**Twin motorised manipulators on a microscope platform**

**Who and why**
- Electrophysiology labs place two glass pipettes on one cell under a fixed-stage microscope.
- We build 150 rigs a year and sell them through microscope dealers, who install and service them.
- This is a premium product: steadiness comes before cost.

**What it does**
- A fixed platform carries two motorised three-axis positioners.
- Each axis: 25 mm travel, 2.9 mm/s, 15 N continuous and 25 N peak thrust.
- Full motor step: 2.5 µm or finer, with no sideways wander visible at the tip.
- Payload: 0.3 kg at the front end of each pipette holder.
- Axes hold their place with power off.
- The pipette angle is set by hand, normally 30° down. The tip, 85 mm beyond its holder's front end, must reach the optical axis 5 to 10 mm above the platform.
- The pipette swings aside at least 80° for changing and returns without being aimed again.
- Each positioner lifts off with one key.

**Limits**
- Footprint 500 × 670 mm; height above the platform 190 mm; mass 18 kg.
- Saline drips on the platform and must not get inside it.
- Packed for freight, it survives 30 g.

**It must fit**
- Microscope column: 150 mm wide, its front 90 mm behind the optical axis, rising past the platform.
- Condenser: 90 mm across, from below.
- Four posts tapped M10, on 226 × 530 mm centres.
- Accessories on 1/4-20 threads at 1 inch pitch, or on magnetic bases.
- Round specimen inserts, 110 mm across and 3 mm thick.
- One mount for a headstage with M2.5 threads on 40 × 11 mm, one for a 6.5 mm electrode rod.
- Our controller: one 25-way D-sub cable per positioner, 24 V linear stepper drivers at 0.15 A a phase, 5 V for sensors, no position feedback.

# The design

## What the loads ask for

The forces are small. The payload weighs 2.9 N. At 85 mm from the tilt axis it makes 0.25 N·m, and on the Z rollers, over their 40 mm row, about 2.9 × 85 / 40 = 6 N. With its payload, the Z axis lifts about 0.78 kg, or 7.7 N. Stiffness, play and creep decide the design more than strength does. Freight is the exception: about 1.5 kg rides on the lowest slide, so 30 g means 440 N.

## A stiff plate under 18 kg

The two positioners take about 3.4 kg. The plate has an area of about 0.198 m² after its cut-outs.

| Plate | Mass | Bending stiffness per mm width |
|---|---|---|
| Solid aluminium, 30 mm | 16.0 kg | 1.6 × 10⁸ N·mm |
| Solid aluminium, 20 mm | 10.7 kg | 0.5 × 10⁸ N·mm |
| Two 3 mm steel skins on a 24 mm honeycomb | 10.4 kg | 2.2 × 10⁸ N·mm |

The first breaks the mass limit and the second has about a fifth of the stiffness, so I take the sandwich. Skins of 430 stainless also hold magnetic bases.

The plate is 432 × 600 mm. A notch 202 mm wide clears the column, and its floor lies 81 mm behind the optical axis. The top skin has 156 tapped holes. A bonded nylon cup closes 152 of them from below. The four that hold the positioners get blind nuts, because 3 mm of skin gives only 2.4 turns of thread.

## Three flat slides, motors beside them

All six slides share one design: 57 mm wide, 23 mm thick, with two crossed-roller guides 60 mm long. Each 45 mm roller cage moves half the travel, so at either end it stays 1.25 mm inside the rail.

The motor is 39 mm square and 15.3 mm deep, flat on the back of the base. If motors lay between the layers, the foot's 10 mm seat would rise by 5.3 mm and the X slide by 15.3 mm. The stack would reach 190 mm with no running clearance. So each motor sits on an overhanging end, beside its neighbour. The Y slide lies upside down: its carriage is screwed to the foot, and its motor stands above, next to the X slide.

## Fine steps without a screw

| Drive | Step | Verdict |
|---|---|---|
| Rope drum on the motor shaft | 20.1 mm / 200 = 0.1 mm | far too coarse |
| 0.5 mm screw and nut | 2.5 µm | simple, no creep; run-out can push the carriage sideways every turn |
| Worm, 50-tooth wheel, rope drum | 20.1 / 50 / 200 = 2.0 µm | chosen; the rope pulls within 1.5° of the travel, with no run-out to push sideways |

The drum is 6 mm across and takes four turns of 0.4 mm rope. A 31 N spring keeps the rope tight. The wheel is split, and a small spring between its halves takes up the backlash. The worm's lead angle is 1.7°, well under a friction angle near 6°, so it holds without a brake.

**Torque.** At 25 N the motor needs 25 × 3.2 / (50 × 0.22) = 7.3 N·mm, plus about 3.5 for drag from the split wheel and the bearings. At 0.15 A a 0.05 N·m, 0.5 A motor gives 15 N·mm at standstill.

**Rope.** With friction of 0.1, four turns divide the tension by about 12. Drawn back on the sprung side, the rope slips at 31 × (1 − 1/12) = 28 N, just above the peak. The other way, the motor stalls first, near 40 N.

**Thrust on the worm.** 25 × 3.2 / 7.5 = 11 N. The worm is overhung on the shaft, so the motor is bought with its front bearing locked for 50 N.

**Ends of travel.** Hall switches trip before a 4 mm pin meets the end of its slot, 1.5 mm beyond the travel.

## Aiming, lifting off, swinging aside

A foot bolted straight to the grid would hide its screws under the Y slide. Instead a round dovetail hub is bolted down first, and the positioner drops over it. One brass screw clamps it: half a turn frees the swivel, five turns let it lift off. The ring round the hub is threaded for this screw on either hand, so one ring serves both sides and the key always passes in front of the column. With the same hole used on both sides, the far screw would have only 11 mm in front of it, too little for a standard key. The hub's slot slides 17 mm over its two screws, which centres the X travel on the specimen.

Drawing a pipette back by 25 mm doesn't free one that projects 85 mm, so the head sits on a hinged gate. A cone-pointed latch screw draws the gate shut and presses it down onto a lower ear, the way the head's weight does. A 36 mm spigot gives the tilt. To hold payload and headstage, its set screw needs only about 55 N: 0.28 N·m / (2 × 0.15 × 17 mm).

## Materials and processes

At 300 positioners a year, milling from bar suits the aluminium parts. It needs 2.2 mm corner radii in most pockets, and no tooling.

| Pieces | Material | Process |
|---|---|---|
| Skins | stainless 430 | laser cut, top skin tapped |
| Edge bands | ABS | strip, bent hot |
| Aperture liner | aluminium 6061-T6 | turned |
| Bases, carriages, covers, housings, bracket, gate leaves | aluminium 6061-T6 | milled, anodised |
| Hub, leg sleeves | steel 11SMnPb30 | turned, hub also milled; blackened |
| Worm | 16MnCr5 | turned, case-hardened, lapped |
| Split wheel | phosphor bronze | turned, hobbed |
| Capstan | stainless 420 | turned, hardened, ground |
| Clamp screw | brass C360 | turned, nickel-plated |
| Latch screw | stainless 303 | turned |

Guides, motors, bearings, rope, connectors and honeycomb are bought.

## Leads

The junction box rides on the X carriage, and the Z motor doesn't move relative to it. Of the motor leads, only those of X and Y flex, over 25 mm. All three motors and their limit switches meet at one 25-way socket.

## Assembly and service

1. Bond the platform and bolt down the hubs.
2. Build each slide alone: motor and gears, then guides, rope and carriage. It can be tried before stacking.
3. Screw foot and X slide to the Y slide, then add bracket, box, Z slide and gate.
4. For freight, run each slide to zero and fit an M3 screw from one half into a slot in the other.
5. On site, drop the positioner over its hub, clamp it and take out the freight screws. The Y one lies underneath, so it comes out on the bench.

The caps come off without freeing the rope.

## Check against the brief

| Target | Verdict |
|---|---|
| 25 mm travel | met, stops 1.5 mm beyond |
| 2.9 mm/s | to be tested: 7.2 motor turns a second at 0.15 A |
| 15 / 25 N thrust | not shown at speed: about 11 N·mm at peak, against 15 at standstill. To be worked out: the pull-out torque at 7.2 turns a second, and a stronger rope spring, as each 0.1 mm that the rope beds in takes 0.6 N off the 28 N |
| 2.5 µm step | met, 2.0 µm |
| No visible wander | to be tested |
| 0.3 kg payload | met on the drives, 7.7 N on Z; not met on the acrylic rod, which sags about 2.9 × 73³ / (3 × 3000 × 88) = 1.4 mm at first, then creeps; a stiffer rod must be found |
| Holds without power | met, the worm locks |
| Tip on the axis at 30° | met, both sides; the tip is 170 mm from the tilt axis and reaches 170 × cos 30° = 147 mm inward, and its offset adds 3 to 5 mm. With Z at 10.5 mm the tips stand 85.5 − 170 × sin 30° + 5 to 9 = 5.5 to 9.5 mm up |
| Swing 80° | met, 98° |
| Return without aiming | to be tested |
| Lift off with one key | met, 3 mm key on both sides. From the hub's axis to the column's side its line runs 64.7 × tan 15° = 17.3 mm forward, and a hub that centres the X travel lies at most 13.5 mm behind the column's front: (17.3 − 13.5) × cos 15° − 1.7 = 2 mm clear. Only in the last 3 mm of the hub's slot would the key touch the column |
| Footprint | met, 432 × 600 mm |
| Height | met, 169.5 mm at the upper stop |
| 18 kg | met, 16 kg estimated |
| Saline kept out | to be tested at the bonded joints |
| 30 g packed | to be tested, with a thicker screw: 440 N on the M3 core is about 98 MPa in shear, but 440 × 3 / 1.34 = 985 MPa in bending, close to the 1,100 MPa yield of class 12.9 |
| Column and condenser | met, 10 mm beside the column, 102 mm bore |
| Posts, grid, inserts, mounts, controller | met: 226 × 530 mm; 25.4 mm pitch; 110.3 mm seat, 3 mm deep; M2.5 on 40 × 11 mm, V groove for the 6.5 mm rod; one 25-way socket each |
| Premium cost | not costed |

Weak spots still open:
- The rope creeps under the steady Z load. I estimate 0.02 to 0.03 mm lower after each full stroke up and back. Nothing measures it, so users must re-reference until Z gets a counterbalance spring.
- Without its freight screw, the Y rope breaks at about (140 − 31) / (1.5 × 9.81) = 7 g. The packing sheet must call for the screw.
- The slides have no seals, and blackened steel rusts if saline is left on it. Wipers must be added, and hub, hub screws, leg sleeves and rod thumbscrew made of stainless.
- With the near hub at the front of its slot, the optical axis lies only 0.5 mm from the end of the X travel. Sliding the hub back 12 mm centres it, and the model must place it there.

design.py (build123d, millimetres) builds the pieces and their assembly, and ends with product, the parts list, where each made piece names the folder of its shop programs. Its other words: bodies: what moves as one, the first standing still; joins: how the copies of a body hold; joints: a tree, each at 0 in the pose drawn; stops: copies that meet at the end of a range; couples: gears, screws, belts and cables; springs: their two ends; cables: drawn only; order: each copy with the way it comes from, and how far; show: about six seconds of the product at work; yearly: how many are made in a year; spec: the ratings, loads, sizes and flows of such a product; drives: what moves each axis; tools: tool points with their payload. Part 1 of 3:

FILE: design.py
"""Two motorised three-axis micromanipulators on a honeycomb microscope platform."""

from dataclasses import dataclass
from functools import cache
from math import acos, atan, cos, degrees, pi, radians, sin, sqrt, tan

from build123d import *


# ---------------------------------------------------------------- general
EDGE = 0.4  # chamfer round the show faces
LEAD_IN = 0.3  # chamfer at bores, spigots and shaft ends
GRID_THREAD = 6.35  # 1/4-20 UNC
JACK_THREAD = 2.85  # 4-40 UNC
PITCH = {2: 0.4, 2.5: 0.45, 3: 0.5, 4: 0.7, JACK_THREAD: 0.635, GRID_THREAD: 1.27}
CLEAR = {2: 2.2, 2.5: 2.9, 3: 3.4}
TIGHT = 0.015  # seats for pressed pins are blind, and reamed so much under size
BOND = 0.02  # play for retaining compound
SQUEEZE = 0.3  # rubber sleeves are so much over size
DOWEL_D, DOWEL_L, DOWEL_SLIP = 3, 8, 3.03
CORNER_R = 2.2  # inside corners of pockets

# ---------------------------------------------------------------- platform
GRID = 25.4
GRID_ROWS = [(-9, -6), (-9, -6), (-9, -6), (-9, -5), (-9, -4), (-8, 5), (-7, 5), (-6, 5), (-5, 4), (-2, 3)]  # first and last column, from the middle outward
SKIN_T, CORE_T = 3, 24
PLATE_T = CORE_T + 2 * SKIN_T
PLATE_LEFT, PLATE_RIGHT, PLATE_HALF = -254, 178, 300
SHORT_HALF, DIAGONAL_ANGLE = 117, 50
NOTCH_HALF = 101
NOTCH_X = 70  # floor of the notch for the microscope's frame
PLATE_RADII = (20, 25, 30, 30, 20)  # short edge, diagonal, outer and inner lobe corner, notch
BAND_T, BAND_INSET = 2, 2
FOIL_T, CELL_SIDE, CORE_INSET = 0.25, 8.4, 4.1  # honeycomb with a cell under each grid hole
LEGS = [(x, y) for x in (-83, 143) for y in (-265, 265)]
LEG_D = 19
SLEEVE_D, SLEEVE_SPIGOT, SLEEVE_BORE, SLEEVE_FLOOR = 25, 16, 11, 8
INSERT_X, INSERT_D, INSERT_HOLE, INSERT_SEAT = -11, 110, 32, 110.3
LINER_D, LINER_BORE, LINER_SPIGOT = 118, 102, 108
GRID_NUT_D, GRID_NUT_H, GRID_NUT_THREAD = 14, 14, 8
CUP_D, CUP_H, CUP_WALL, CUP_FLANGE_D = 11, 16, 0.6, 14  # sealing cup under each other hole
GLUE_GAP = 0.2

# ---------------------------------------------------------------- swivel foot: x outward, z = 0 on the platform
HUB_Y = 5.5 * GRID
HUB_D, HUB_NECK, HUB_H, HUB_LAND, HUB_ANGLE = 58, 54, 7, 6, 60  # a round dovetail
RING_LOW, RING_BORE, RING_WAY, RING_SHIFT = 0.3, HUB_NECK + 0.2, HUB_D + 0.4, 2.2  # set off its axis by the shift, the ring drops over the hub
HUB_SLOT, HUB_SLOT_W, HUB_HEAD_W, HUB_FLOOR, HUB_SCREW_L = 42.5, 6.8, 10.4, 3.5, 12.7
HUB_SCREWS = [(column * GRID, side * HUB_Y) for side in (-1, 1) for column in (3, 4)]
FOOT_W, FOOT_IN, FOOT_SIDE, FOOT_OUT, FOOT_H, FOOT_SEAT = 71, -54, 12, 32, 14, 10
FOOT_CHANNEL = -46.5
FOOT_RECESS = (-29, 29, 3)  # recess in the ring's inner end: from, to, depth
CLAMP_ANGLE, CLAMP_Z, CLAMP_FLOOR, CLAMP_NICHE_W = 15, (RING_LOW + HUB_H) / 2, 50, 9  # the clamp screw points at the hub's axis from a niche in the recess, which has one on either hand
CLAMP_D, CLAMP_L, CLAMP_THREAD, CLAMP_TAPPED = 4, 24, 15, 10
CLAMP_TIP_D, CLAMP_NOSE_D, CLAMP_NOSE_L = 1, 3, 2.5
CLAMP_HEAD_D, CLAMP_HEAD_H, CLAMP_KEY, CLAMP_SOCKET, CLAMP_CHIP_ROOM = 6, 4, 3, 2, 0.5
FOOT_SCREWS = [(x, y) for x in (-50, 1) for y in (-32, 32)]

# ---------------------------------------------------------------- slide: x toward the motor, z = 0 on the base's back
TRAVEL, OVERTRAVEL = 25, 1.5
SLIDE_W, SLIDE_H = 57, 23
HALF_W = SLIDE_W / 2
BASE_L, BASE_T = 106.5, 7
CARRIAGE_L, Z_CARRIAGE_L, SKIRT_Z = 97, 93, 8
INDEX_X, SCALE_X = 63.5, 65.5  # index on the base, zero of the scale on the carriage
TICK_DEEP, TICK_SHORT, TICK_LONG = 0.15, 3, 4.5
RAIL_L, RAIL_W, RAIL_H, RAIL_PAIR, RAIL_HOLE = 60, 5.6, 6, 12, 3.5  # crossed-roller guide of size 2
RAIL_STEPS, RAIL_SINK, END_SCREW_H = (-22.5, -7.5, 7.5, 22.5), 3.1, 1.3
ROLLER_D, ROLLER_PITCH, ROLLERS, CAGE_L = 2, 4, 11, 45
GUIDE_X, GUIDE_Y, GUIDE_Z = 32, 18, 10.5
RAIL_LOW, RAIL_TOP = GUIDE_Z - RAIL_H / 2, GUIDE_Z + RAIL_H / 2
OUTER_X = GUIDE_X + SCALE_X - INDEX_X + TRAVEL / 2  # the rails stand level at mid travel
SEAT_L, SEAT_HALF, SHOULDER_X, SHOULDER = 63, 17.5, (8, 50), 2
LEDGE_HALF, LEDGE_Z = 23, RAIL_LOW - 0.1  # the outer rails lie on these ledges until the carriage takes them up
RAIL_POCKET_L, RAIL_POCKET_R = OUTER_X + RAIL_L / 2 + END_SCREW_H, 1.2  # its end wall lines the outer rails up with their screws
PRELOAD_GAP, RELIEF_HALF, RELIEF_Z = 0.5, 18.5, 14
RAIL_WALLS, RAIL_LEAD_IN_L = (-GUIDE_Y - RAIL_PAIR / 2, GUIDE_Y + RAIL_PAIR / 2 + PRELOAD_GAP), 75
TUNNEL_X, TUNNEL_HALF, ROOF_Z = 66, 14, 19  # room for the gears
STOP_AT, STOP_D, STOP_L, STOP_SUNK, STOP_SLOT_W, STOP_SLOT_Z = (5, -7.5), 4, 14, 5, 4.6, 17.5
MAGNET_AT, MAGNET_D, MAGNET_H, MAGNET_SUNK = (44, -6.5), 3, 3, 1.5
LIMIT_X, LIMIT_W, BOARD_T = (10, 49), 19, 1.6
TRIP = 3.4  # Hall switches lie so far beyond the travel, and trip 2.2 to 3.3 from the magnet's axis
LIMIT_SCREWS, LIMIT_SOCKET, LIMIT_EXIT = [(14, 5.5), (42, 5.5)], (28, 1), (65.6, -14.7)
LIMIT_LEAD_D, BUSH_L, BUSH_W = 2.2, 8, 3.6  # the slot for the bush lets the lead's plug through
BUSH_FLANGE, BUSH_EYE = 0.6, (BUSH_L - BUSH_W) / 2  # the eye lies at the inner end, which keeps the lead inside the Z hood's tunnel
LIMIT_BEND, LIMIT_SLANT = 3 * LIMIT_LEAD_D, 26  # the lead comes to the eye between rail and housing screw

# motor: 39 mm frame, M3 on a 31 mm square, 22 mm pilot, 5 mm D shaft
MOTOR_X, MOTOR_W, MOTOR_T, MOTOR_R, FLANGE_T = 87, 39, 14, 3.5, 2.2
MOTOR_PITCH, PILOT_D, PILOT_H, SHAFT_D, SHAFT_L, SHAFT_FLAT = 31, 22, 1.5, 5, 13, 2
MOTOR_SCREWS = [(MOTOR_X + a * MOTOR_PITCH / 2, b * MOTOR_PITCH / 2) for a in (-1, 1) for b in (1, -1)]
PILOT_SEAT, LEAD_D, LEAD_Z, CORE_D = PILOT_D + 0.06, 5, -9, 1

# worm and capstan: 0.4 mm a motor turn, 2 micrometres a full step
MODULE, TEETH, PRESSURE_ANGLE, BACKLASH = 0.3, 50, 20, 0.03
WORM_PITCH_D, WORM_HUB_D, WORM_Z, WORM_SCREW_Z = 10, 9, (2, 7, SHAFT_L), 4.3
WORM_LEAD = pi * MODULE
LEAD_ANGLE = degrees(atan(MODULE / WORM_PITCH_D))
WHEEL_W, WHEEL_BORE, WHEEL_HUB_D, WHEEL_HUB_END, WHEEL_SCREW_Z, WHEEL_FLAT = 2, 4, 8, -6, -4, 1.5  # the wheel is split: two halves of this width
WHEEL_TIP_D = MODULE * (TEETH + 2)  # at the split
WHEEL_PLAY, WHEEL_PILOT_D, WHEEL_PILOT_PLAY = 0.05, 5.2, 0.03
WHEEL_PIN_AT, WHEEL_PIN_D, WHEEL_PIN_PLAY = (0, -5.3), 2, 0.3
SPRING_D, SPRING_WIRE, SPRING_COILS, SPRING_FITTED, SPRING_FREE = 1.8, 0.3, 6, 4.5, 5.6  # the halves are wound up by two teeth
SPRING_R, SPRING_POCKET_W, SPRING_POCKET_DEEP, SPRING_POCKET_R = 4.5, 2.5, 1, 0.55
MESH_PLAY = 0.06  # on the centre distance, so that the teeth never wedge; the split wheel takes it up
CAPSTAN_X, CAPSTAN_Z = MOTOR_X - (WORM_PITCH_D + MODULE * TEETH) / 2 - MESH_PLAY, 10
DRUM_D, DRUM_START, DRUM_END = 6, WHEEL_W + WHEEL_PLAY, 9.2  # 15 rope diameters, as 7 x 49 rope asks
BEARING_BORE, BEARING_D, BEARING_W, BEARING_RIM_D, BEARING_RIM = 3, 7, 3, 8.1, 0.8  # F683ZZ
CHEEK_X, CHEEK_Y, CHEEK_T, CHEEK_TOP = (69, 79.5), (-9.5, 12.5), 3, 15.5
JOURNAL_ENDS = (CHEEK_Y[0] - BEARING_RIM, CHEEK_Y[1] + BEARING_RIM)
HOUSING_X, HOUSING_STEP, HOUSING_HALF, HOUSING_Z = 55, 66.5, 9.5, (4.5, 10.5)
WHEEL_SLOT_X, WHEEL_SLOT_HALF, WHEEL_WELL_Z = 65, 2.5, 1.5
HOUSING_SCREWS = [(60, -5.5), (60, 5.5)]
GEAR_POCKET_X, HOUSING_PLAY = (53.5, CHEEK_X[1]), 0.03  # its sides centre the wheel on the worm, and its end wall sets the centre distance
SET_SCREW_L = 2.5

# drive wire, in the carriage's coordinates: both spans slant as its turns do, so it runs on and off the drum without a fleet angle
WIRE_D, WIRE_TURNS, WIRE_PITCH = 0.4, 4, 0.5
WIRE_Z, WIRE_SLANT = CAPSTAN_Z + (DRUM_D + WIRE_D) / 2, WIRE_PITCH / (pi * (DRUM_D + WIRE_D))
RIB_W, FORK_X, FORK_Y, FORK_Z, FORK_SLOT = 3.4, (106, 107.4), 7.4, 12.3, 1
WIRE_SLEEVE_D, WIRE_SLEEVE_L = 1.8, 1.6
STUD_X, STUD_FLATS, STUD_PLAY = (0, 17, 25), 2.2, 0.1  # M2 thread, then hexagon
ANCHOR_Y = FORK_Y - (FORK_X[0] - STUD_X[2]) * WIRE_SLANT - WIRE_TURNS * WIRE_PITCH
ANCHOR_X, ANCHOR_HALF, ANCHOR_Z, ANCHOR_R, ANCHOR_SINK = (16.5, 22.5), 7.5, (11.3, 16.8), 1.6, 2.2
ANCHOR_SCREWS = [(sum(ANCHOR_X) / 2, ANCHOR_Y + y) for y in (-4.5, 4.5)]
GROOVE_L, GROOVE_HALF, GROOVE_Z = 30, 3.5, 16.5  # room for stud, spring and nut driver
TENSION_D, TENSION_WIRE, TENSION_COILS, TENSION_FITTED, TENSION_FREE = 4, 0.7, 10, 10.5, 15  # 31 N, and 0.7 N less for each 0.1 that the wire beds in
NUT_X = ANCHOR_X[0] - TENSION_FITTED

# end caps, in the carriage's coordinates
REBATE_X, CAP_END, CAP_HALF, CAP_LOW, SEAM = 90, 109, 18, 9, 0.1
CAP_SCREWS = [(93.5, -25), (93.5, 25)]
HOOD_END, HOOD_WALL, HOOD_NOTCH_HALF, HOOD_R = 121, 4, 13, 1.5
TONGUE_X, TONGUE_SEAT_X = 83, 80
HOOD_SCREWS = [(87, -16.2), (87, 16.2)]

# shipping locks, in the carriage's coordinates: at reading 0 a class 12.9 cap screw pins each slide, and is taken out for use
CAP_LOCK = CAP_SCREWS[1]  # Y and X: ISO 4762 M3 x 20 in place of this cover screw
Z_LOCK = (87, 25)  # Z: ISO 4762 M3 x 12 through the base, beside the motor
LOCK_L, LOCK_W, LOCK_DEEP = 4, 3.1, 5  # slot for the screw's tip

# stacking
STACK_ALONG, STACK_DOWEL = 50, 20
STACK_ACROSS, EAR_W, Y_TAIL = 63, 7, 2.5
Y_MIDDLE, X_MIDDLE = 32.5, 28.5  # middle of the four screws on each base
STACK_REBATE_L, STACK_REBATE_Z = 60, 2.8
SOLE_SCREWS = [(x, y) for x in (12, 58) for y in (-15, 15)]

# ---------------------------------------------------------------- bracket and junction box, in the X carriage's coordinates
BRACKET_T, BRACKET_TOP, Z_BASE_LOW = 6.5, 68, 16
SOLE_L, SOLE_HALF, SOLE_T, SOLE_SINK = 28, 21.5, 6, 3.2
BRACKET_SCREWS = [(x, y) for x in (12, 23) for y in (-15, 15)]
BRACKET_DOWELS = [(17.5, -15), (17.5, 15)]
UPRIGHT_SCREWS = [(x, y) for x in (18, 43) for y in (-14, 14)]  # on the Z base
UPRIGHT_DOWELS = [(28, -20), (28, 20)]
BOX_END, BOX_HALF, BOX_TOP, LID_T = 44, 29, 48.5, 3
BOX_ROOM_HALF, BOX_ROOF = 22, 2.5
BOX_SCREWS = [(-25.5, 28), (25.5, 28)]
PORT_X, PORT_Z, PORT_L, PORT_W, ROOF_PORT_X = 14, 36, 12, 6.5, 12
DSUB_Z, DSUB_SCREWS, DSUB_FLANGE, DSUB_BACK = 40, 47.04, 1, 4.5
DSUB_REAR, DSUB_CUTOUT = (41.3, 10.7), (42.5, 11.4)  # D-sub, shell size B of MIL-DTL-24308
JUNCTION_W, JUNCTION_Z, SOCKET_PITCH, WAY_PITCH = 42, (25.5, 45.5), 13, 1.25
LEAD_WAYS, LEAD_SOCKETS = 5, [((k - 0.25) * SOCKET_PITCH, -7.3) for k in (-1, 1, 0)]  # Y, X and Z, from the D-sub's middle
SENSOR_WAYS, SENSOR_SOCKETS = 4, [((k + 0.25) * SOCKET_PITCH, -11.7) for k in (-1, 1, 0)]
JUNCTION_X = BOX_END + LID_T - DSUB_BACK
PLUG_H, JACK_L, GROMMET_FLANGE, LEAD_TIE_W = 6.5, 4.75, 1, 2.5
LEAD_TIE_Y = BOX_ROOM_HALF - GROMMET_FLANGE - LEAD_TIE_W / 2

# ---------------------------------------------------------------- gate: x along the hinge, z = 0 on the Z carriage's face
GATE_X = 49  # middle of the gate on the carriage
GATE_H, GATE_W, GATE_PAD_W = 56, 58, 37
GATE_Z = (2.5, 7.5, 14.5)  # pad, fixed leaf, swinging leaf
KNUCKLE_R, KNUCKLE_HALF, KNUCKLE_PLAY, KNUCKLE_GAP = 4, 8, 0.055, 0.5
HINGE_Y, HINGE_Z = KNUCKLE_R - GATE_W / 2, GATE_Z[0] + KNUCKLE_R
HINGE_D, HINGE_L, HINGE_DEEP, HINGE_RELIEF = 5, 50, 52, -GATE_PAD_W / 2
HINGE_END = GATE_H / 2 - HINGE_DEEP + 0.5
GATE_SWING = 135 - degrees(acos((KNUCKLE_R + KNUCKLE_GAP) / (KNUCKLE_R * sqrt(2))))  # the leaf meets the knuckles' square corner
LATCH_Y, LATCH_L = 25.2, 29.5
LUG_HALF, LUG_Y, LUG_LOW, LUG_PLAY, EAR_TOP, EAR_GAP = 20, 21.5, 4, 0.08, 11, 0.2
LATCH_TIP_D, LATCH_TIP_L, LATCH_CONE_END, LATCH_THREAD = 1.6, 1.5, 2.2, 13
LATCH_HOLE, LATCH_MOUTH, LATCH_DRAW = 2.2, 3.2, 0.15  # the hole lies so far before the screw
LATCH_DEEP = LATCH_TIP_L + (LATCH_MOUTH - LATCH_TIP_D) / 2 - LATCH_DRAW
KNOB_D, KNOB_H, KNOB_SEAT, KNOB_BORE = 7.5, 4.5, 2.95, 3
GATE_SCREWS = [(x, y) for x in (-12, 12) for y in (-14.5, 14.5)]
GATE_DOWELS = [(0, -14.5), (0, 14.5)]

# ---------------------------------------------------------------- head: x along the dovetail, z = 0 on the gate's face
DISC_D, DISC_T, BOSS_D, BOSS_TOP = 50, 3, 25, 11
SPIGOT_D, SPIGOT_L, SPIGOT_PLAY, SPIGOT_GROOVE_D, SPIGOT_GROOVE_W = 36, 5.5, 0.1, 34, 3.2  # hard anodising takes half the play
TILT_SCREW_Z = -2.3
DOVETAIL_NECK, DOVETAIL_DEEP, DOVETAIL_ANGLE = 10, 2.5, 60
DOVETAIL_FLOOR = BOSS_TOP - DOVETAIL_DEEP
JAW_Y, JAW_TOP, JAW_HEEL, JAW_GAP, JAW_SCREW_Z = 4, 11, 4, 0.3, 6.1
HEAD_Z = BOSS_TOP + 0.3
DOVETAIL_WIDE, DOVETAIL_ROOT = [DOVETAIL_NECK / 2 + (BOSS_TOP - z) / tan(radians(DOVETAIL_ANGLE)) for z in (DOVETAIL_FLOOR, HEAD_Z)]
HEADSTAGE_X, HEADSTAGE_Y, HEADSTAGE_Z = (-72.5, 8.5), (-10, 30), (14, 32)
HEADSTAGE_MIDDLE = (sum(HEADSTAGE_Y) / 2, sum(HEADSTAGE_Z) / 2)
HEADSTAGE_SCREWS = [(x, y) for x in (-60, -20) for y in (13, 24)]
PLATE_NOTCH = (-4, 9, 27)
INPUT_D, INPUT_L = 14, 12
BLOCK_L, BLOCK_Y, BLOCK_TOP, BLOCK_STEP = 22, (-9.5, 10.5), 21.3, (-2.5, 24)
ROD_D, ROD_Y, ROD_Z, ROD_X = 6.5, 5.3, 22, (-52, 84)
KEEPER_T, KEEPER_LIP, KEEPER_LOW, KEEPER_PLAY = 3, 2.5, 15, 0.2
HEEL_L, HEEL_W, HEEL_DROP = 12, 2.5, 0.05
KEEPER_Z = ROD_Z + ROD_D / 2 - 0.03  # it nips the rod
THUMB_THREAD, THUMB_NECK_D, THUMB_NECK_L, THUMB_D, THUMB_H = 13, 6, 10, 11, 4
HOLDER_SCREW = 122  # from the rod's top
BLUE_D = 4.5
SHELL_AT, SHELL_TURN, SHELL_H = (-7, -280), 10, 16  # hood of the headstage's plug
TIE_AT, TIE_D = (-35, -175, PLATE_T + 58), 15.5
COIL = [(-85, -14, -220, 3), (-88, -21, -215, 2.5), (-82, -25, -209, 3), (-78, -10, -225, 3), (-68, -3, -220, 19), (-71, 3, -222, 14), (-75, 7, -225, 9)]  # each turn: left x, right x, front y and its height
COIL_SKEW = 9
COIL_TAIL = [((-73, -219, 43), (-0.2, -1, -0.45)), ((-52, -272, 14), (1, -0.45, -0.35))]


@dataclass(frozen=True)
class Stack:
    """Where a manipulator stands, and how its axes are set."""

    name: str
    side: int
    x: float
    readings: tuple  # Y, X and Z, on their scales
    tilt: float


STACK_Y = 143
STACKS = [Stack("near", -1, 80.5, (12, 2, 8), 33), Stack("far", 1, 88, (12, 0, 0), 35)]

# ---------------------------------------------------------------- features
UP, DOWN = (0, 0, 1), (0, 0, -1)
PLUS_X, MINUS_X, PLUS_Y, MINUS_Y = (1, 0, 0), (-1, 0, 0), (0, 1, 0), (0, -1, 0)
STANDING = (Align.CENTER, Align.CENTER, Align.MIN)


@dataclass
class Holes:
    """Equal holes from one face. kind: drill, flat (bottom), ream, tap, cbore or csk; head and sink size the recess."""

    kind: str
    d: float
    points: list
    way: tuple
    depth: float
    blind: bool = False
    head: float = 0
    sink: float = 0


def level(points, z):
    return [(x, y, z) for x, y in points]


def cut_holes(patterns):
    for holes in patterns:
        with Locations(*[Plane(point, z_dir=-Vector(holes.way)).location for point in holes.points]):
            if holes.kind == "cbore":
                CounterBoreHole(holes.d / 2, holes.head / 2, holes.sink, holes.depth)
            elif holes.kind == "csk":
                CounterSinkHole(holes.d / 2, holes.head / 2, holes.depth, 90)
            elif holes.kind == "ream":
                CounterSinkHole(holes.d / 2, holes.d / 2 + LEAD_IN, holes.depth, 90)
            else:
                Hole(holes.d / 2, holes.depth)
            if holes.blind and holes.kind == "tap":
                Hole((holes.d - PITCH[holes.d]) / 2, holes.depth + 2 * PITCH[holes.d])
            if holes.blind and holes.kind == "ream":
                Hole(holes.d / 2 - 0.1, holes.depth + 1)


def pad(x, y, z, radius=0, mode=Mode.ADD):
    """A rectangle between two x and two y, extruded between two z."""
    with BuildSketch(Plane.XY.offset(z[0])) as outline:
        with Locations((sum(x) / 2, sum(y) / 2)):
            Rectangle(abs(x[1] - x[0]), abs(y[1] - y[0]))
        if radius:
            fillet(outline.vertices(), radius)
    extrude(outline.sketch, amount=z[1] - z[0], mode=mode)


def pocket(x, y, z, radius=0):
    pad(x, y, z, radius, Mode.SUBTRACT)


def both(half):
    return (-half, half)


def disc(d, z, at=(0, 0), mode=Mode.ADD):
    with Locations((*at, z[0])):
        Cylinder(d / 2, z[1] - z[0], align=STANDING, mode=mode)


def section(profile):
    """Half section of a turned piece, from (diameter, z) corners."""
    with BuildSketch(Plane.XZ) as half:
        Polygon(*[(d / 2, z) for d, z in profile], align=None)
    return half.sketch


def rim(part, axis=Axis.Z, end=-1):
    return part.faces().sort_by(axis)[end].outer_wire().edges()


# ---------------------------------------------------------------- platform
def plate_corners(inset=0):
    """Corners of the far half of the outline, as (x, y, radius)."""
    slope = radians(DIAGONAL_ANGLE)
    diagonal_x = PLATE_LEFT + (PLATE_HALF - SHORT_HALF) / tan(slope)
    corners = [
        (PLATE_LEFT + inset, SHORT_HALF - inset * tan(pi / 4 - slope / 2)),
        (diagonal_x + inset * tan(slope / 2), PLATE_HALF - inset),
        (PLATE_RIGHT - inset, PLATE_HALF - inset),
        (PLATE_RIGHT - inset, NOTCH_HALF + inset),
        (NOTCH_X - inset, NOTCH_HALF + inset),
    ]
    return [(x, y, r - convex * inset) for (x, y), r, convex in zip(corners, PLATE_RADII, (1, 1, 1, 1, -1))]


def plate_outline(inset=0):
    half = plate_corners(inset)
    corners = [(x, -y, r) for x, y, r in half] + half[::-1]
    with BuildSketch() as outline:
        Polygon(*[corner[:2] for corner in corners], align=None)
        for x, y, r in corners:
            fillet(outline.vertices().sort_by_distance((x, y, 0))[0], r)
    return outline.sketch


GRID_POINTS = [(column * GRID, side * (row + 0.5) * GRID) for side in (-1, 1) for row, (first, last) in enumerate(GRID_ROWS) for column in range(first, last + 1)]
CUP_POINTS = [at for at in GRID_POINTS if at not in HUB_SCREWS]


def grid_holes():
    return [Holes("tap", GRID_THREAD, level(GRID_POINTS, SKIN_T), DOWN, SKIN_T)]


def skin(aperture, leg_hole, holes=()):
    with BuildPart() as part:
        extrude(plate_outline(), amount=SKIN_T)
        with Locations((INSERT_X, 0)):
            Hole(aperture / 2)
        with Locations(*LEGS):
            Hole(leg_hole / 2)
        cut_holes(holes)
    return part.part


def make_top_skin():
    return skin(INSERT_SEAT, LEG_D, grid_holes())


def make_bottom_skin():
    return skin(LINER_SPIGOT + 2 * GLUE_GAP, SLEEVE_SPIGOT + 2 * GLUE_GAP)


def make_core():
    side, shoulder = (GRID - FOIL_T) / 2, (CELL_SIDE - FOIL_T) / 2
    apex = (GRID - CELL_SIDE - FOIL_T) / 2
    columns, rows = range(round(PLATE_LEFT / GRID), round(PLATE_RIGHT / GRID) + 1), range(-round(2 * PLATE_HALF / GRID), round(2 * PLATE_HALF / GRID) + 1)
    cell = Wire.make_polygon([(side, -shoulder), (side, shoulder), (0, apex), (-side, shoulder), (-side, -shoulder), (0, -apex)])
    cells = [Pos((column + (row + 1) % 2 / 2) * GRID, row * GRID / 2) * cell for column in columns for row in rows]
    expanded = Face(Wire.make_rect(3 * PLATE_HALF, 3 * PLATE_HALF), cells)
    with BuildSketch() as outline:
        add(plate_outline(CORE_INSET))
        with Locations((INSERT_X, 0)):
            Circle(LINER_D / 2 + GLUE_GAP, mode=Mode.SUBTRACT)
        with Locations(*LEGS):
            Circle(SLEEVE_D / 2 + GLUE_GAP, mode=Mode.SUBTRACT)
    with BuildPart() as part:
        extrude((expanded & outline.face()).faces().sort_by(SortBy.AREA)[-1], amount=CORE_T, dir=UP, clean=False)
    return part.part


def make_edge_band():
    with BuildPart() as part:
        extrude(plate_outline(BAND_INSET) - plate_outline(BAND_INSET + BAND_T), amount=CORE_T)
        split(bisect_by=Plane.XZ.offset(-SEAM), keep=Keep.BOTTOM)
    return part.part


def sleeve_profile(d, spigot):
    return [(spigot - 2 * LEAD_IN, 0), (spigot, LEAD_IN), (spigot, SKIN_T), (d, SKIN_T), (d, SKIN_T + CORE_T)]


def make_leg_sleeve():
    top = SKIN_T + CORE_T
    with BuildPart() as part:
        revolve(section([*sleeve_profile(SLEEVE_D, SLEEVE_SPIGOT), (LEG_D, top), (LEG_D, SLEEVE_FLOOR), (SLEEVE_BORE, SLEEVE_FLOOR), (SLEEVE_BORE, 0)]), Axis.Z)
    return part.part


def make_aperture_liner():
    with BuildPart() as part:
        revolve(section([*sleeve_profile(LINER_D, LINER_SPIGOT), (LINER_BORE, SKIN_T + CORE_T), (LINER_BORE, 0)]), Axis.Z)
    return part.part


def grid_nut_holes():
    return [Holes("tap", GRID_THREAD, [(0, 0, 0)], DOWN, GRID_NUT_THREAD, blind=True)]


def make_grid_nut():
    """It lengthens and seals the thread for a hub screw, and is run up to the skin on a waxed screw while its epoxy sets."""
    with BuildPart() as part:
        disc(GRID_NUT_D, (-GRID_NUT_H, 0))
        cut_holes(grid_nut_holes())
    return part.part


def make_insert():
    with BuildPart() as part:
        with BuildSketch():
            Circle(INSERT_D / 2)
            Circle(INSERT_HOLE / 2, mode=Mode.SUBTRACT)
        extrude(amount=SKIN_T)
    return part.part


# ---------------------------------------------------------------- swivel foot
def flank_d(z):
    """Diameter of the hub's dovetail flank at this height."""
    return HUB_D - 2 * (HUB_LAND - z) / tan(radians(HUB_ANGLE))


def flank_z(d):
    return HUB_LAND - (HUB_D - d) / 2 * tan(radians(HUB_ANGLE))


def hub_profile():
    return [(HUB_NECK - 2 * LEAD_IN, 0), (HUB_NECK, LEAD_IN), (HUB_NECK, flank_z(HUB_NECK)), (HUB_D, HUB_LAND), (HUB_D, HUB_H - EDGE), (HUB_D - 2 * EDGE, HUB_H)]


def make_swivel_hub():
    with BuildPart() as part:
        revolve(section([(0, 0), *hub_profile(), (0, HUB_H)]), Axis.Z)
        for width, floor in ((HUB_SLOT_W, 0), (HUB_HEAD_W, HUB_FLOOR)):  # for two 1/4-20 low-head screws
            with BuildSketch(Plane.XY.offset(floor)):
                SlotCenterToCenter(HUB_SLOT, width, rotation=90)
            extrude(amount=HUB_H, mode=Mode.SUBTRACT)
    return part.part


def foot_outline(z):
    half = FOOT_W / 2
    nose = half - (FOOT_OUT - FOOT_SIDE)
    with BuildSketch(Plane.XY.offset(z)) as outline:
        Polygon((FOOT_IN, -half), (FOOT_SIDE, -half), (FOOT_OUT, -nose), (FOOT_OUT, nose), (FOOT_SIDE, half), (FOOT_IN, half), align=None)
    return outline.sketch


CLAMP_OUT = {side: Vector(MINUS_X).rotate(Axis.Z, -side * CLAMP_ANGLE) for side in (-1, 1)}  # on both sides the key passes in front of the column
CLAMP_TIP = flank_d(CLAMP_Z + CLAMP_TIP_D / 2) / 2


def on_clamp(side, radius):
    return tuple(CLAMP_OUT[side] * radius + Vector(0, 0, CLAMP_Z))


def swivel_ring_holes():
    return [Holes("tap", 3, level(FOOT_SCREWS, HUB_H), DOWN, HUB_H - RING_LOW)]


def clamp_holes():
    start = RING_WAY / 2 + RING_SHIFT + CLAMP_TAPPED
    return [
        *[Holes("flat", CLAMP_D + 0.2, [on_clamp(side, CLAMP_FLOOR)], tuple(-out), CLAMP_FLOOR - start) for side, out in CLAMP_OUT.items()],
        *[Holes("tap", CLAMP_D, [on_clamp(side, start)], tuple(-out), CLAMP_TAPPED + 0.3) for side, out in CLAMP_OUT.items()],
    ]


def make_swivel_ring():
    """The clamp screw draws its conical lip under the hub's far flank, and both pull the foot plate down onto the hub. There is a hole for the screw on either hand, so one ring serves left and right."""
    with BuildPart() as part:
        extrude(foot_outline(RING_LOW), amount=HUB_H - RING_LOW)
        pocket((FOOT_IN - FOOT_RECESS[2], FOOT_IN + FOOT_RECESS[2]), FOOT_RECESS[:2], (0, HUB_H), CORNER_R)
        with BuildSketch():
            for angle in both(CLAMP_ANGLE):
                with PolarLocations(CLAMP_FLOOR, 1, 180 + angle):
                    RectangleRounded(CLAMP_NICHE_W, CLAMP_NICHE_W, CORNER_R, align=(Align.MIN, Align.CENTER))
            with Locations((-RING_SHIFT, 0)):
                Circle(RING_WAY / 2)
        extrude(amount=HUB_H, mode=Mode.SUBTRACT)
        revolve(section([(0, 0), (RING_BORE, 0), (RING_BORE, flank_z(RING_BORE)), (flank_d(HUB_H), HUB_H), (0, HUB_H)]), Axis.Z, mode=Mode.SUBTRACT)
        cut_holes(swivel_ring_holes() + clamp_holes())
    return part.part


def clamp_profile():
    cone, top = (CLAMP_NOSE_D - CLAMP_TIP_D) / 2 / tan(radians(HUB_ANGLE)), CLAMP_L + CLAMP_HEAD_H
    return [
        (CLAMP_TIP_D, 0), (CLAMP_NOSE_D, cone), (CLAMP_NOSE_D, CLAMP_NOSE_L), (CLAMP_D, CLAMP_NOSE_L + (CLAMP_D - CLAMP_NOSE_D) / 2),
        (CLAMP_D, CLAMP_L), (CLAMP_HEAD_D, CLAMP_L), (CLAMP_HEAD_D, top - LEAD_IN), (CLAMP_HEAD_D - 2 * LEAD_IN, top),
    ]


def make_swivel_clamp_screw():
    """Its brass cone lies on the hub's near flank. Half a turn frees the swivel; after five the manipulator lifts off."""
    top = CLAMP_L + CLAMP_HEAD_H
    with BuildPart() as part:
        revolve(section([(0, 0), *clamp_profile(), (0, top)]), Axis.Z)
        hex_socket(CLAMP_KEY, top, CLAMP_SOCKET)
        disc(CLAMP_KEY, (top - CLAMP_SOCKET - CLAMP_CHIP_ROOM, top), mode=Mode.SUBTRACT)  # room for the broach's chips
    return part.part


def foot_plate_holes():
    start = STACK_Y - Y_MIDDLE + carriage_shift(STACKS[0].readings[0]) - HUB_Y
    return [
        Holes("drill", CLEAR[3], level(FOOT_SCREWS, FOOT_H), DOWN, FOOT_H - HUB_H),
        Holes("csk", CLEAR[3], [(start + x, y, HUB_H) for x, y in SOLE_SCREWS], UP, FOOT_SEAT - HUB_H, head=6.9),
    ]


def make_foot_plate():
    with BuildPart() as part:
        extrude(foot_outline(HUB_H), amount=FOOT_H - HUB_H)
        pocket((FOOT_CHANNEL, FOOT_OUT), both(HALF_W + 0.05), (FOOT_SEAT, FOOT_H), 3.2)
        pocket((FOOT_SIDE, FOOT_OUT), both(FOOT_W / 2), (FOOT_SEAT, FOOT_H))
        cut_holes(foot_plate_holes())
    return part.part


# ---------------------------------------------------------------- slide bases
def carriage_shift(reading):
    return INDEX_X - SCALE_X - reading


def rail_screws(middle, y):
    return [(middle + step, side * y) for side in (1, -1) for step in RAIL_STEPS]


X_STACK_SCREWS = [(X_MIDDLE + x, y) for x in both(STACK_ALONG / 2) for y in both(STACK_ACROSS / 2)]
Y_STACK_SCREWS = [(Y_MIDDLE + x, y) for x in both(STACK_ACROSS / 2) for y in both(STACK_ALONG / 2)]


def stack_dowels(middle):
    return [(middle + a * STACK_DOWEL, a * STACK_DOWEL) for a in (-1, 1)]


def dowel_seats(points, direction):
    return Holes("ream", DOWEL_D - TIGHT, points, direction, DOWEL_L / 2, blind=True)


def under_lock(at):
    """The point of the base that this point of the locked carriage faces."""
    return (at[0] + carriage_shift(0), at[1])


def lock_slot(at, low):
    """It holds the shipping screw's tip along the travel only, so tightening the screw puts no load on the rollers."""
    with BuildSketch(Plane.XY.offset(low)) as slot:
        with Locations(at):
            SlotOverall(LOCK_L, LOCK_W, rotation=90)
    extrude(slot.sketch, amount=LOCK_DEEP, mode=Mode.SUBTRACT)


def engrave(ticks):
    """V grooves across the side face, each as (x, from z, to z)."""
    for x, low, high in ticks:
        with BuildSketch(Plane.XY.offset(low)) as vee:
            with Locations((x, -HALF_W)):
                RegularPolygon(TICK_DEEP, 4)
        extrude(vee.sketch, amount=high - low, mode=Mode.SUBTRACT)


INDEX_TICK = [(INDEX_X, 0, BASE_T)]
SCALE_TICKS = [(SCALE_X + mm, SKIRT_Z, SKIRT_Z + (TICK_SHORT if mm % TRAVEL else TICK_LONG)) for mm in range(TRAVEL + 1)]
SCALE_TICKS.append((SCALE_X + TRAVEL / 2, SKIRT_Z + TICK_SHORT, SKIRT_Z + TICK_SHORT + TICK_LONG))  # mid travel


def base_holes(axis):
    holes = [
        Holes("tap", 2, level(rail_screws(GUIDE_X, GUIDE_Y - RAIL_HOLE), RAIL_LOW), DOWN, RAIL_LOW),
        Holes("tap", 2, level(LIMIT_SCREWS, RAIL_LOW), DOWN, RAIL_LOW),
        Holes("tap", 3, level(HOUSING_SCREWS + MOTOR_SCREWS[:2], HOUSING_Z[0]), DOWN, HOUSING_Z[0]),
        Holes("tap", 3, level(MOTOR_SCREWS[2:], BASE_T), DOWN, BASE_T),
        Holes("ream", STOP_D - TIGHT, level([STOP_AT], RAIL_LOW), DOWN, STOP_SUNK, blind=True),
    ]
    if axis == "Y":
        holes.append(Holes("tap", 2.5, level(Y_STACK_SCREWS, BASE_T), DOWN, BASE_T))
        holes.append(dowel_seats(level(stack_dowels(Y_MIDDLE), 0), UP))
    if axis == "X":
        holes.append(Holes("csk", CLEAR[2.5], level(X_STACK_SCREWS, STACK_REBATE_Z), DOWN, STACK_REBATE_Z, head=5.8))
        holes.append(Holes("ream", DOWEL_SLIP, level(stack_dowels(X_MIDDLE), LEDGE_Z), DOWN, LEDGE_Z))
    if axis == "Z":
        holes.append(Holes("tap", 3, level(UPRIGHT_SCREWS, 0), UP, RAIL_LOW))
        holes.append(dowel_seats(level(UPRIGHT_DOWELS, 0), UP))
        holes.append(Holes("tap", 3, level([under_lock(Z_LOCK)], BASE_T), DOWN, BASE_T))
    return holes


def base_outline(axis):
    start, ear = -Y_TAIL * (axis == "Y"), (STACK_ACROSS + EAR_W) / 2
    with BuildSketch() as outline:
        with Locations((start, 0)):
            Rectangle(BASE_L - start, SLIDE_W, align=(Align.MIN, Align.CENTER))
        if axis == "X":
            with Locations(*[(X_MIDDLE + x, 0) for x in both(STACK_ALONG / 2)]):
                Rectangle(EAR_W, 2 * ear)
            fillet(outline.vertices().filter_by(lambda v: EAR_W / 2 < v.X < STACK_REBATE_L or abs(v.Y) > HALF_W + 1), CORNER_R)
    return outline.sketch


def slide_base(axis):
    shoulder = GUIDE_Y - RAIL_PAIR / 2
    with BuildPart() as part:
        extrude(base_outline(axis), amount=BASE_T)
        chamfer(rim(part, end=0), EDGE)
        pad((0, SEAT_L), both(LEDGE_HALF), (BASE_T, LEDGE_Z))
        pad((0, SEAT_L), both(SEAT_HALF), (LEDGE_Z, RAIL_LOW))
        for side in (-1, 1):  # shoulders for the inner rails
            pad(SHOULDER_X, (side * (shoulder - SHOULDER), side * shoulder), (RAIL_LOW, RAIL_LOW + SHOULDER))
        pocket(GEAR_POCKET_X, both(HOUSING_HALF + HOUSING_PLAY), (HOUSING_Z[0], RAIL_TOP), CORNER_R)
        pocket((SEAT_L, GEAR_POCKET_X[1]), both(MOTOR_W / 2 + 1), (HOUSING_Z[0], RAIL_TOP), CORNER_R)
        pocket((WHEEL_SLOT_X, MOTOR_X), both(WHEEL_SLOT_HALF), (WHEEL_WELL_Z, BASE_T), CORNER_R)
        with Locations((MOTOR_X, 0)):
            Hole(PILOT_SEAT / 2)
        with BuildSketch():
            with Locations(LIMIT_EXIT):
                SlotOverall(BUSH_L, BUSH_W, rotation=90)
        extrude(amount=HOUSING_Z[0], mode=Mode.SUBTRACT)
        if axis == "X":  # the stacking screws lie flush in a rebate along each side
            for side in (-1, 1):
                pocket((-EAR_W, STACK_REBATE_L), (side * LEDGE_HALF, side * SLIDE_W), (STACK_REBATE_Z, LEDGE_Z), CORNER_R)
        if axis != "Z":
            lock_slot(under_lock(CAP_LOCK), BASE_T - LOCK_DEEP)
        cut_holes(base_holes(axis))
        engrave(INDEX_TICK)
    return part.part


def make_y_base():
    return slide_base("Y")


def make_x_base():
    return slide_base("X")


def make_z_base():
    return slide_base("Z")


# ---------------------------------------------------------------- carriages and their caps
PRELOAD_SCREWS = [(OUTER_X + step, HALF_W, GUIDE_Z) for step in RAIL_STEPS]


def carriage_holes(axis):
    deck = SLIDE_H - RELIEF_Z
    holes = [
        Holes("cbore", CLEAR[3], level(rail_screws(OUTER_X, GUIDE_Y + RAIL_HOLE), SLIDE_H), DOWN, SLIDE_H - RAIL_TOP, head=6, sink=RAIL_SINK),
        Holes("tap", 3, PRELOAD_SCREWS, MINUS_Y, HALF_W - GUIDE_Y - RAIL_PAIR / 2 - PRELOAD_GAP),
        Holes("tap", 2, level(ANCHOR_SCREWS, ANCHOR_Z[1]), UP, 3.5, blind=True),
        Holes("flat", MAGNET_D + 0.1, level([MAGNET_AT], RELIEF_Z), UP, MAGNET_SUNK, blind=True),
    ]
    if axis == "Y":
        holes.append(Holes("tap", 3, level(SOLE_SCREWS, SLIDE_H), DOWN, deck))
    if axis == "X":
        holes.append(Holes("tap", 3, level(BRACKET_SCREWS, SLIDE_H), DOWN, deck))
        holes.append(dowel_seats(level(BRACKET_DOWELS, SLIDE_H), DOWN))
    if axis == "Z":
        holes.append(Holes("tap", 3, [(GATE_X + x, y, SLIDE_H) for x, y in GATE_SCREWS], DOWN, deck))
        holes.append(dowel_seats([(GATE_X + x, y, SLIDE_H) for x, y in GATE_DOWELS], DOWN))
        holes.append(Holes("drill", CLEAR[2.5], level(HOOD_SCREWS, SLIDE_H), DOWN, SLIDE_H - ROOF_Z))
    else:
        holes.append(Holes("tap", 3, level(CAP_SCREWS, SKIRT_Z), UP, ROOF_Z - SKIRT_Z))
    return holes


def upright_edges(part, x, half):
    return [part.edges().filter_by(Axis.Z).sort_by_distance((x, y, GROOVE_Z))[0] for y in both(half)]


def carriage(axis):
    length = Z_CARRIAGE_L if axis == "Z" else CARRIAGE_L
    rib = (FORK_Y - RIB_W / 2, FORK_Y + RIB_W / 2)
    with BuildPart() as part:
        pad((0, length), both(HALF_W), (SKIRT_Z, SLIDE_H))
        if axis != "Z":
            pocket((REBATE_X, length), both(HALF_W), (ROOF_Z, SLIDE_H))
        chamfer(rim(part), EDGE)
        pocket((-RAIL_H, RAIL_POCKET_L), RAIL_WALLS, (SKIRT_Z, RAIL_TOP), RAIL_POCKET_R)
        with BuildSketch(Plane.YZ):  # lead-in over the outer rails
            with Locations(*[(y, SKIRT_Z) for y in RAIL_WALLS]):
                RegularPolygon(EDGE, 4)
        extrude(amount=RAIL_LEAD_IN_L, mode=Mode.SUBTRACT)
        pocket((0, length), both(RELIEF_HALF), (SKIRT_Z, RELIEF_Z))
        pocket((-RAIL_H, GROOVE_L), [ANCHOR_Y + y for y in both(GROOVE_HALF)], (SKIRT_Z, GROOVE_Z), CORNER_R)
        pocket((ANCHOR_X[0] - ANCHOR_R, ANCHOR_X[1]), [ANCHOR_Y + y for y in both(ANCHOR_HALF + SEAM)], ANCHOR_Z, ANCHOR_R)  # the wire pulls its anchor against this wall
        for side, flank in zip((-1, 1), rib):  # gear tunnel, with a rib left between worm and bearing
            pocket((TUNNEL_X, HOOD_END), (flank, side * TUNNEL_HALF), (SKIRT_Z, ROOF_Z), CORNER_R)
            if axis == "Z":  # seat for the hood's tongue
                pocket((TONGUE_SEAT_X, HOOD_END), (flank, side * RELIEF_HALF), (SKIRT_Z, ROOF_Z), CORNER_R)
        if axis == "Z":
            fillet(upright_edges(part, length, RELIEF_HALF), CORNER_R)
            lock_slot(Z_LOCK, SKIRT_Z)
        pad((length, FORK_X[1]), rib, (RELIEF_Z, ROOF_Z))  # the rib runs on under the cap, to the fork for the wire's sleeve
        pad(FORK_X, rib, (FORK_Z, RELIEF_Z))
        pocket(FORK_X, [FORK_Y + y for y in both(FORK_SLOT / 2)], (FORK_Z, WIRE_Z + WIRE_D))
        with BuildSketch(Plane.XY.offset(RELIEF_Z)):  # the ends of this slot are the hard stops
            with Locations((STOP_AT[0] - carriage_shift(TRAVEL / 2), STOP_AT[1])):
                SlotOverall(TRAVEL + 2 * OVERTRAVEL + STOP_D, STOP_SLOT_W)
        extrude(amount=STOP_SLOT_Z - RELIEF_Z, mode=Mode.SUBTRACT)
        cut_holes(carriage_holes(axis))
        engrave(SCALE_TICKS)
    return part.part


def make_y_carriage():
    return carriage("Y")


def make_x_carriage():
    return carriage("X")


def make_z_carriage():
    return carriage("Z")


def cap_holes():
    return [Holes("drill", CLEAR[3], level(CAP_SCREWS, SLIDE_H), DOWN, SLIDE_H - ROOF_Z)]


def end_cap(half):
    with BuildPart() as part:
        pad((REBATE_X + SEAM, CARRIAGE_L), both(HALF_W), (ROOF_Z, SLIDE_H))
        pad((CARRIAGE_L, CAP_END), both(half), (ROOF_Z, SLIDE_H))
        if half < HALF_W:
            fillet(part.edges().filter_by(Axis.Z).group_by(Axis.X)[1].filter_by_position(Axis.Y, -half, half), CORNER_R)
        chamfer(rim(part), EDGE)
        for side in (-1, 1):
            pad((CARRIAGE_L + SEAM, CAP_END), (side * TUNNEL_HALF, side * CAP_HALF), (CAP_LOW, ROOF_Z))
        cut_holes(cap_holes())
    return part.part


def make_y_cap():
    return end_cap(CAP_HALF)


def make_x_cover():
    return end_cap(HALF_W)


def z_hood_holes():
    return [Holes("tap", 2.5, level(HOOD_SCREWS, ROOF_Z), DOWN, ROOF_Z - RELIEF_Z)]


def make_z_hood():
    start = Z_CARRIAGE_L + SEAM
    with BuildPart() as part:
        pad((start, HOOD_END), both(HALF_W), (SKIRT_Z, SLIDE_H))
        fillet(rim(part).sort_by(Axis.X)[-1], HOOD_R)
        pocket((TONGUE_X, HOOD_END - HOOD_WALL), both(TUNNEL_HALF), (SKIRT_Z, ROOF_Z), CORNER_R)
        pocket((start, HOOD_END), both(HOOD_NOTCH_HALF), (SKIRT_Z, RELIEF_Z))  # the worm's end passes here
        for side in (-1, 1):
            pad((TONGUE_X, start), (side * TUNNEL_HALF, side * (RELIEF_HALF - SEAM)), (RELIEF_Z, ROOF_Z))
        fillet(upright_edges(part, start, RELIEF_HALF), CORNER_R)
        cut_holes(z_hood_holes())
    return part.part


# ---------------------------------------------------------------- worm and capstan drive
def gear_housing_holes():
    return [
        Holes("ream", BEARING_D + BOND, [(CAPSTAN_X, CHEEK_Y[1], CAPSTAN_Z)], MINUS_Y, CHEEK_Y[1] - CHEEK_Y[0]),
        Holes("drill", CLEAR[3], level(HOUSING_SCREWS, HOUSING_Z[1]), DOWN, HOUSING_Z[1] - HOUSING_Z[0]),
    ]


def make_gear_housing():
    inside = (CHEEK_Y[0] + CHEEK_T, CHEEK_Y[1] - CHEEK_T)
    with BuildPart() as part:
        pad((HOUSING_X, CHEEK_X[1]), both(HOUSING_HALF), HOUSING_Z, CORNER_R)
        pad((HOUSING_STEP, CHEEK_X[1]), CHEEK_Y, HOUSING_Z)
        fillet(part.edges().filter_by(Axis.Z).sort_by_distance((HOUSING_STEP, HOUSING_HALF, RAIL_LOW))[0], CORNER_R)
        pocket((CHEEK_X[0], MOTOR_X), inside, HOUSING_Z, CORNER_R)
        pocket((WHEEL_SLOT_X, MOTOR_X), both(WHEEL_SLOT_HALF), HOUSING_Z, CORNER_R)
        for cheek in zip(CHEEK_Y, inside):
            pad(CHEEK_X, cheek, (HOUSING_Z[1], CHEEK_TOP))
        cut_holes(gear_housing_holes())
    return part.part


JOURNAL_D, WHEEL_SEAT_D, CAPSTAN_FLAT = BEARING_BORE - BOND, WHEEL_BORE - 0.03, (WHEEL_SCREW_Z - 1.7, WHEEL_SCREW_Z + 1.7)


def capstan_profile():
    low, high = JOURNAL_ENDS
    seat, tip = WHEEL_SEAT_D, JOURNAL_D - 2 * LEAD_IN
    return [
        (tip, low), (JOURNAL_D, low + LEAD_IN), (JOURNAL_D, low + BEARING_W), (seat, low + BEARING_W),
        (seat, DRUM_START), (DRUM_D, DRUM_START), (DRUM_D, DRUM_END), (seat, DRUM_END),
        (seat, high - BEARING_W), (JOURNAL_D, high - BEARING_W), (JOURNAL_D, high - LEAD_IN), (tip, high),
    ]


def make_capstan():
    with BuildPart() as part:
        revolve(section([(0, JOURNAL_ENDS[0]), *capstan_profile(), (0, JOURNAL_ENDS[1])]), Axis.Z)
        pocket(both(DRUM_D), (-DRUM_D, -WHEEL_FLAT), CAPSTAN_FLAT)
    return part.part


def worm_holes():
    return [Holes("tap", 2, [(WORM_HUB_D / 2, 0, WORM_SCREW_Z)], MINUS_X, WORM_HUB_D / 2 - SHAFT_FLAT)]


def worm_gap(radius):
    """Half the width of the worm's groove at this radius."""
    return WORM_LEAD / 4 + (radius - WORM_PITCH_D / 2) * tan(radians(PRESSURE_ANGLE))


WORM_D, WORM_ROOT_D = WORM_PITCH_D + 2 * MODULE, WORM_PITCH_D - 2.5 * MODULE
WORM_BORE = SHAFT_D + 0.02

def make_worm():
    """Single start, right-handed; case-hardened and lapped, and run in grade 2 lithium grease."""
    low, start, top = WORM_Z
    root, over = WORM_ROOT_D / 2, WORM_D / 2 + 0.1
    first = CAPSTAN_Z - 4.5 * WORM_LEAD  # a gap faces the wheel at the height of its axis
    with BuildPart() as groove:
        with BuildLine() as path:
            Helix(WORM_LEAD, WORM_LEAD, WORM_PITCH_D / 2)
        with BuildSketch(Plane.XZ):
            Polygon((root, -worm_gap(root)), (over, -worm_gap(over)), (over, worm_gap(over)), (root, worm_gap(root)), align=None)
        sweep(path=path.wire(), is_frenet=True)
    with BuildPart() as part:
        revolve(section([(WORM_BORE + 2 * LEAD_IN, low), (WORM_HUB_D, low), (WORM_HUB_D, start), (WORM_D, start), (WORM_D, top), (WORM_BORE, top), (WORM_BORE, low + LEAD_IN)]), Axis.Z)
        for turn in range(9):
            with Locations((0, 0, first + turn * WORM_LEAD)):
                add(groove.part, mode=Mode.SUBTRACT)
        cut_holes(worm_holes())
    return part.part


def throat(z):
    """How far the teeth stand further out at this height, where they wrap the worm."""
    return WORM_PITCH_D / 2 - sqrt((WORM_PITCH_D / 2) ** 2 - z**2)


def wheel_outline(z):
    """Involute teeth, shifted by the throat and turned as far as their helix has come at this height."""
    pitch_r = MODULE * TEETH / 2
    base_r = pitch_r * cos(radians(PRESSURE_ANGLE))
    root_r, tip_r = pitch_r - 1.25 * MODULE + throat(z), WHEEL_TIP_D / 2 + throat(z)
    radii = (root_r, (root_r + tip_r) / 2, tip_r)
    thickness = WORM_LEAD / 2 - BACKLASH + 2 * throat(z) * tan(radians(PRESSURE_ANGLE))

    def involute(r):
        return tan(acos(base_r / r)) - acos(base_r / r)

    def flank(tooth, side):
        middle = 2 * pi * tooth / TEETH + z * tan(radians(LEAD_ANGLE)) / pitch_r
        angles = [middle + side * (thickness / (2 * pitch_r) + involute(pitch_r) - involute(r)) for r in radii]
        return [(r * cos(a), r * sin(a)) for r, a in zip(radii, angles)]

    with BuildSketch(Plane.XY.offset(z)) as outline:
        with BuildLine():
            for tooth in range(TEETH):
                rising, falling = flank(tooth, -1), flank(tooth, 1)
                ThreePointArc(*rising)
                Line(rising[-1], falling[-1])
                ThreePointArc(*falling[::-1])
                Line(falling[0], flank(tooth + 1, -1)[0])
        make_face()
    return outline.sketch


def worm_wheel_holes():
    return [Holes("tap", 2, [(0, -WHEEL_HUB_D / 2, WHEEL_SCREW_Z)], PLUS_Y, WHEEL_HUB_D / 2 - WHEEL_FLAT)]


def wheel_pin_holes(side):
    """The pin is tight in the fixed half. Its play in the free half keeps the spring wound, and the teeth so nearly in line that the worm's flanks enter them."""
    kind, d = ("ream", WHEEL_PIN_D - TIGHT) if side < 0 else ("drill", WHEEL_PIN_D + WHEEL_PIN_PLAY)
    return [Holes(kind, d, level([WHEEL_PIN_AT], 0), (0, 0, side), WHEEL_W)]


def wheel_half(side):
    """The half on this side of z = 0. The spring bears on one end of its pocket, and turns the fixed half the way that the Z slide's weight does."""
    loft([wheel_outline(side * share * WHEEL_W) for share in (0, 0.5, 1)])
    ends = (-side * SPRING_FITTED / 2, side * (SPRING_FREE - SPRING_FITTED / 2))
    pocket(ends, (SPRING_R - SPRING_POCKET_W / 2, SPRING_R + SPRING_POCKET_W / 2), both(SPRING_POCKET_DEEP), SPRING_POCKET_R)
    cut_holes(wheel_pin_holes(side))


def make_worm_wheel():
    with BuildPart() as part:
        wheel_half(-1)
        disc(WHEEL_HUB_D, (WHEEL_HUB_END, -WHEEL_W))
        disc(WHEEL_PILOT_D - WHEEL_PILOT_PLAY, (0, DRUM_START))
        cut_holes([Holes("ream", WHEEL_BORE, [(0, 0, DRUM_START)], DOWN, DRUM_START - WHEEL_HUB_END), *worm_wheel_holes()])
    return part.part


def make_backlash_wheel():
    """It turns on the fixed half's pilot, and the spring holds its teeth against the worm's other flank."""
    with BuildPart() as part:
        wheel_half(1)
        cut_holes([Holes("ream", WHEEL_PILOT_D, [(0, 0, 0)], UP, WHEEL_W)])
    return part.part


def coil_spring(d, wire, length):
    with BuildPart() as part:
        disc(d, (0, length))
        Hole(d / 2 - wire)
    return part.part


def make_mesh_spring():
    return coil_spring(SPRING_D, SPRING_WIRE, SPRING_FITTED)


def make_tension_spring():
    return coil_spring(TENSION_D, TENSION_WIRE, TENSION_FITTED)


def wire_anchor_holes():
    return [
        Holes("cbore", CLEAR[2], level(ANCHOR_SCREWS, ANCHOR_Z[0]), UP, ANCHOR_Z[1] - ANCHOR_Z[0], head=4.1, sink=ANCHOR_SINK),
        Holes("drill", STUD_FLATS + STUD_PLAY, [(ANCHOR_X[1], ANCHOR_Y, WIRE_Z)], MINUS_X, ANCHOR_X[1] - ANCHOR_X[0]),
    ]


def make_wire_anchor():
    """The stud slides in its hexagonal hole, and can't twist the wire when the nut is turned."""
    with BuildPart() as part:
        pad(ANCHOR_X, [ANCHOR_Y + y for y in both(ANCHOR_HALF)], ANCHOR_Z)
        fillet(part.edges().filter_by(Axis.Z).group_by(Axis.X)[-1], ANCHOR_R)
        cut_holes(wire_anchor_holes())
        with BuildSketch(Plane.YZ):
            with Locations((ANCHOR_Y, WIRE_Z)):
                RegularPolygon((STUD_FLATS + STUD_PLAY) / 2, 6, major_radius=False)
        extrude(amount=ANCHOR_X[1], mode=Mode.SUBTRACT)
    return part.part


def make_drive_wire():
    """The wire's swaged stud, along z."""
    with BuildPart() as part:
        disc(2, STUD_X[:2])
        with BuildSketch(Plane.XY.offset(STUD_X[1])):
            RegularPolygon(STUD_FLATS / 2, 6, major_radius=False)
        extrude(amount=STUD_X[2] - STUD_X[1])
    return part.part


def make_wire_turns():
    """The turns of the same wire that lie on the drum, right-handed."""
    with BuildPart() as part:
        with BuildLine() as path:
            Helix(WIRE_PITCH, WIRE_TURNS * WIRE_PITCH, (DRUM_D + WIRE_D) / 2)
        with BuildSketch(Plane(path.wire() @ 0, z_dir=path.wire() % 0)):
            Circle(WIRE_D / 2)
        sweep(path=path.wire(), is_frenet=True)
    return part.part


def make_wire_sleeve():
    """The stop sleeve on the wire's other end."""
    with BuildPart() as part:
        disc(WIRE_SLEEVE_D, (0, WIRE_SLEEVE_L))
        disc(WIRE_D, (FORK_X[0] - FORK_X[1], 0))
    return part.part


def make_limit_board():
    with BuildPart() as part:
        pad(LIMIT_X, both(LIMIT_W / 2), (0, BOARD_T))
        with Locations(*LIMIT_SCREWS):
            Hole(CLEAR[2] / 2)
    return part.part


# ---------------------------------------------------------------- bracket and junction box
def bracket_holes():
    return [
        Holes("drill", CLEAR[3], [(0, y, Z_BASE_LOW + x) for x, y in UPRIGHT_SCREWS], PLUS_X, BRACKET_T),
        Holes("ream", DOWEL_SLIP, [(0, y, Z_BASE_LOW + x) for x, y in UPRIGHT_DOWELS], PLUS_X, BRACKET_T),
        Holes("csk", CLEAR[2.5], [(0, y, z) for y, z in BOX_SCREWS], PLUS_X, BRACKET_T, head=5.8),
        Holes("drill", CLEAR[3], level(BRACKET_SCREWS, SLIDE_H), UP, SOLE_T),
        Holes("flat", 6, level(BRACKET_SCREWS, SLIDE_H + SOLE_T), DOWN, SOLE_SINK, blind=True),
        Holes("ream", DOWEL_SLIP, level(BRACKET_DOWELS, SLIDE_H), UP, SOLE_T),
    ]


def make_z_bracket():
    with BuildPart() as part:
        pad((0, BRACKET_T), both(BOX_HALF), (SLIDE_H, BRACKET_TOP))
        pad((BRACKET_T, SOLE_L), both(SOLE_HALF), (SLIDE_H, SLIDE_H + SOLE_T))
        cut_holes(bracket_holes())
    return part.part


def junction_box_holes():
    return [
        *[Holes("tap", 2.5, [(x, y, z) for y, z in BOX_SCREWS], way, 6.5, blind=True) for x, way in ((BRACKET_T, PLUS_X), (BOX_END, MINUS_X))],
        Holes("flat", 4, [(BOX_END, y, DSUB_Z) for y in both(DSUB_SCREWS / 2)], MINUS_X, 1.5, blind=True),  # room for the jack screws' tips
    ]
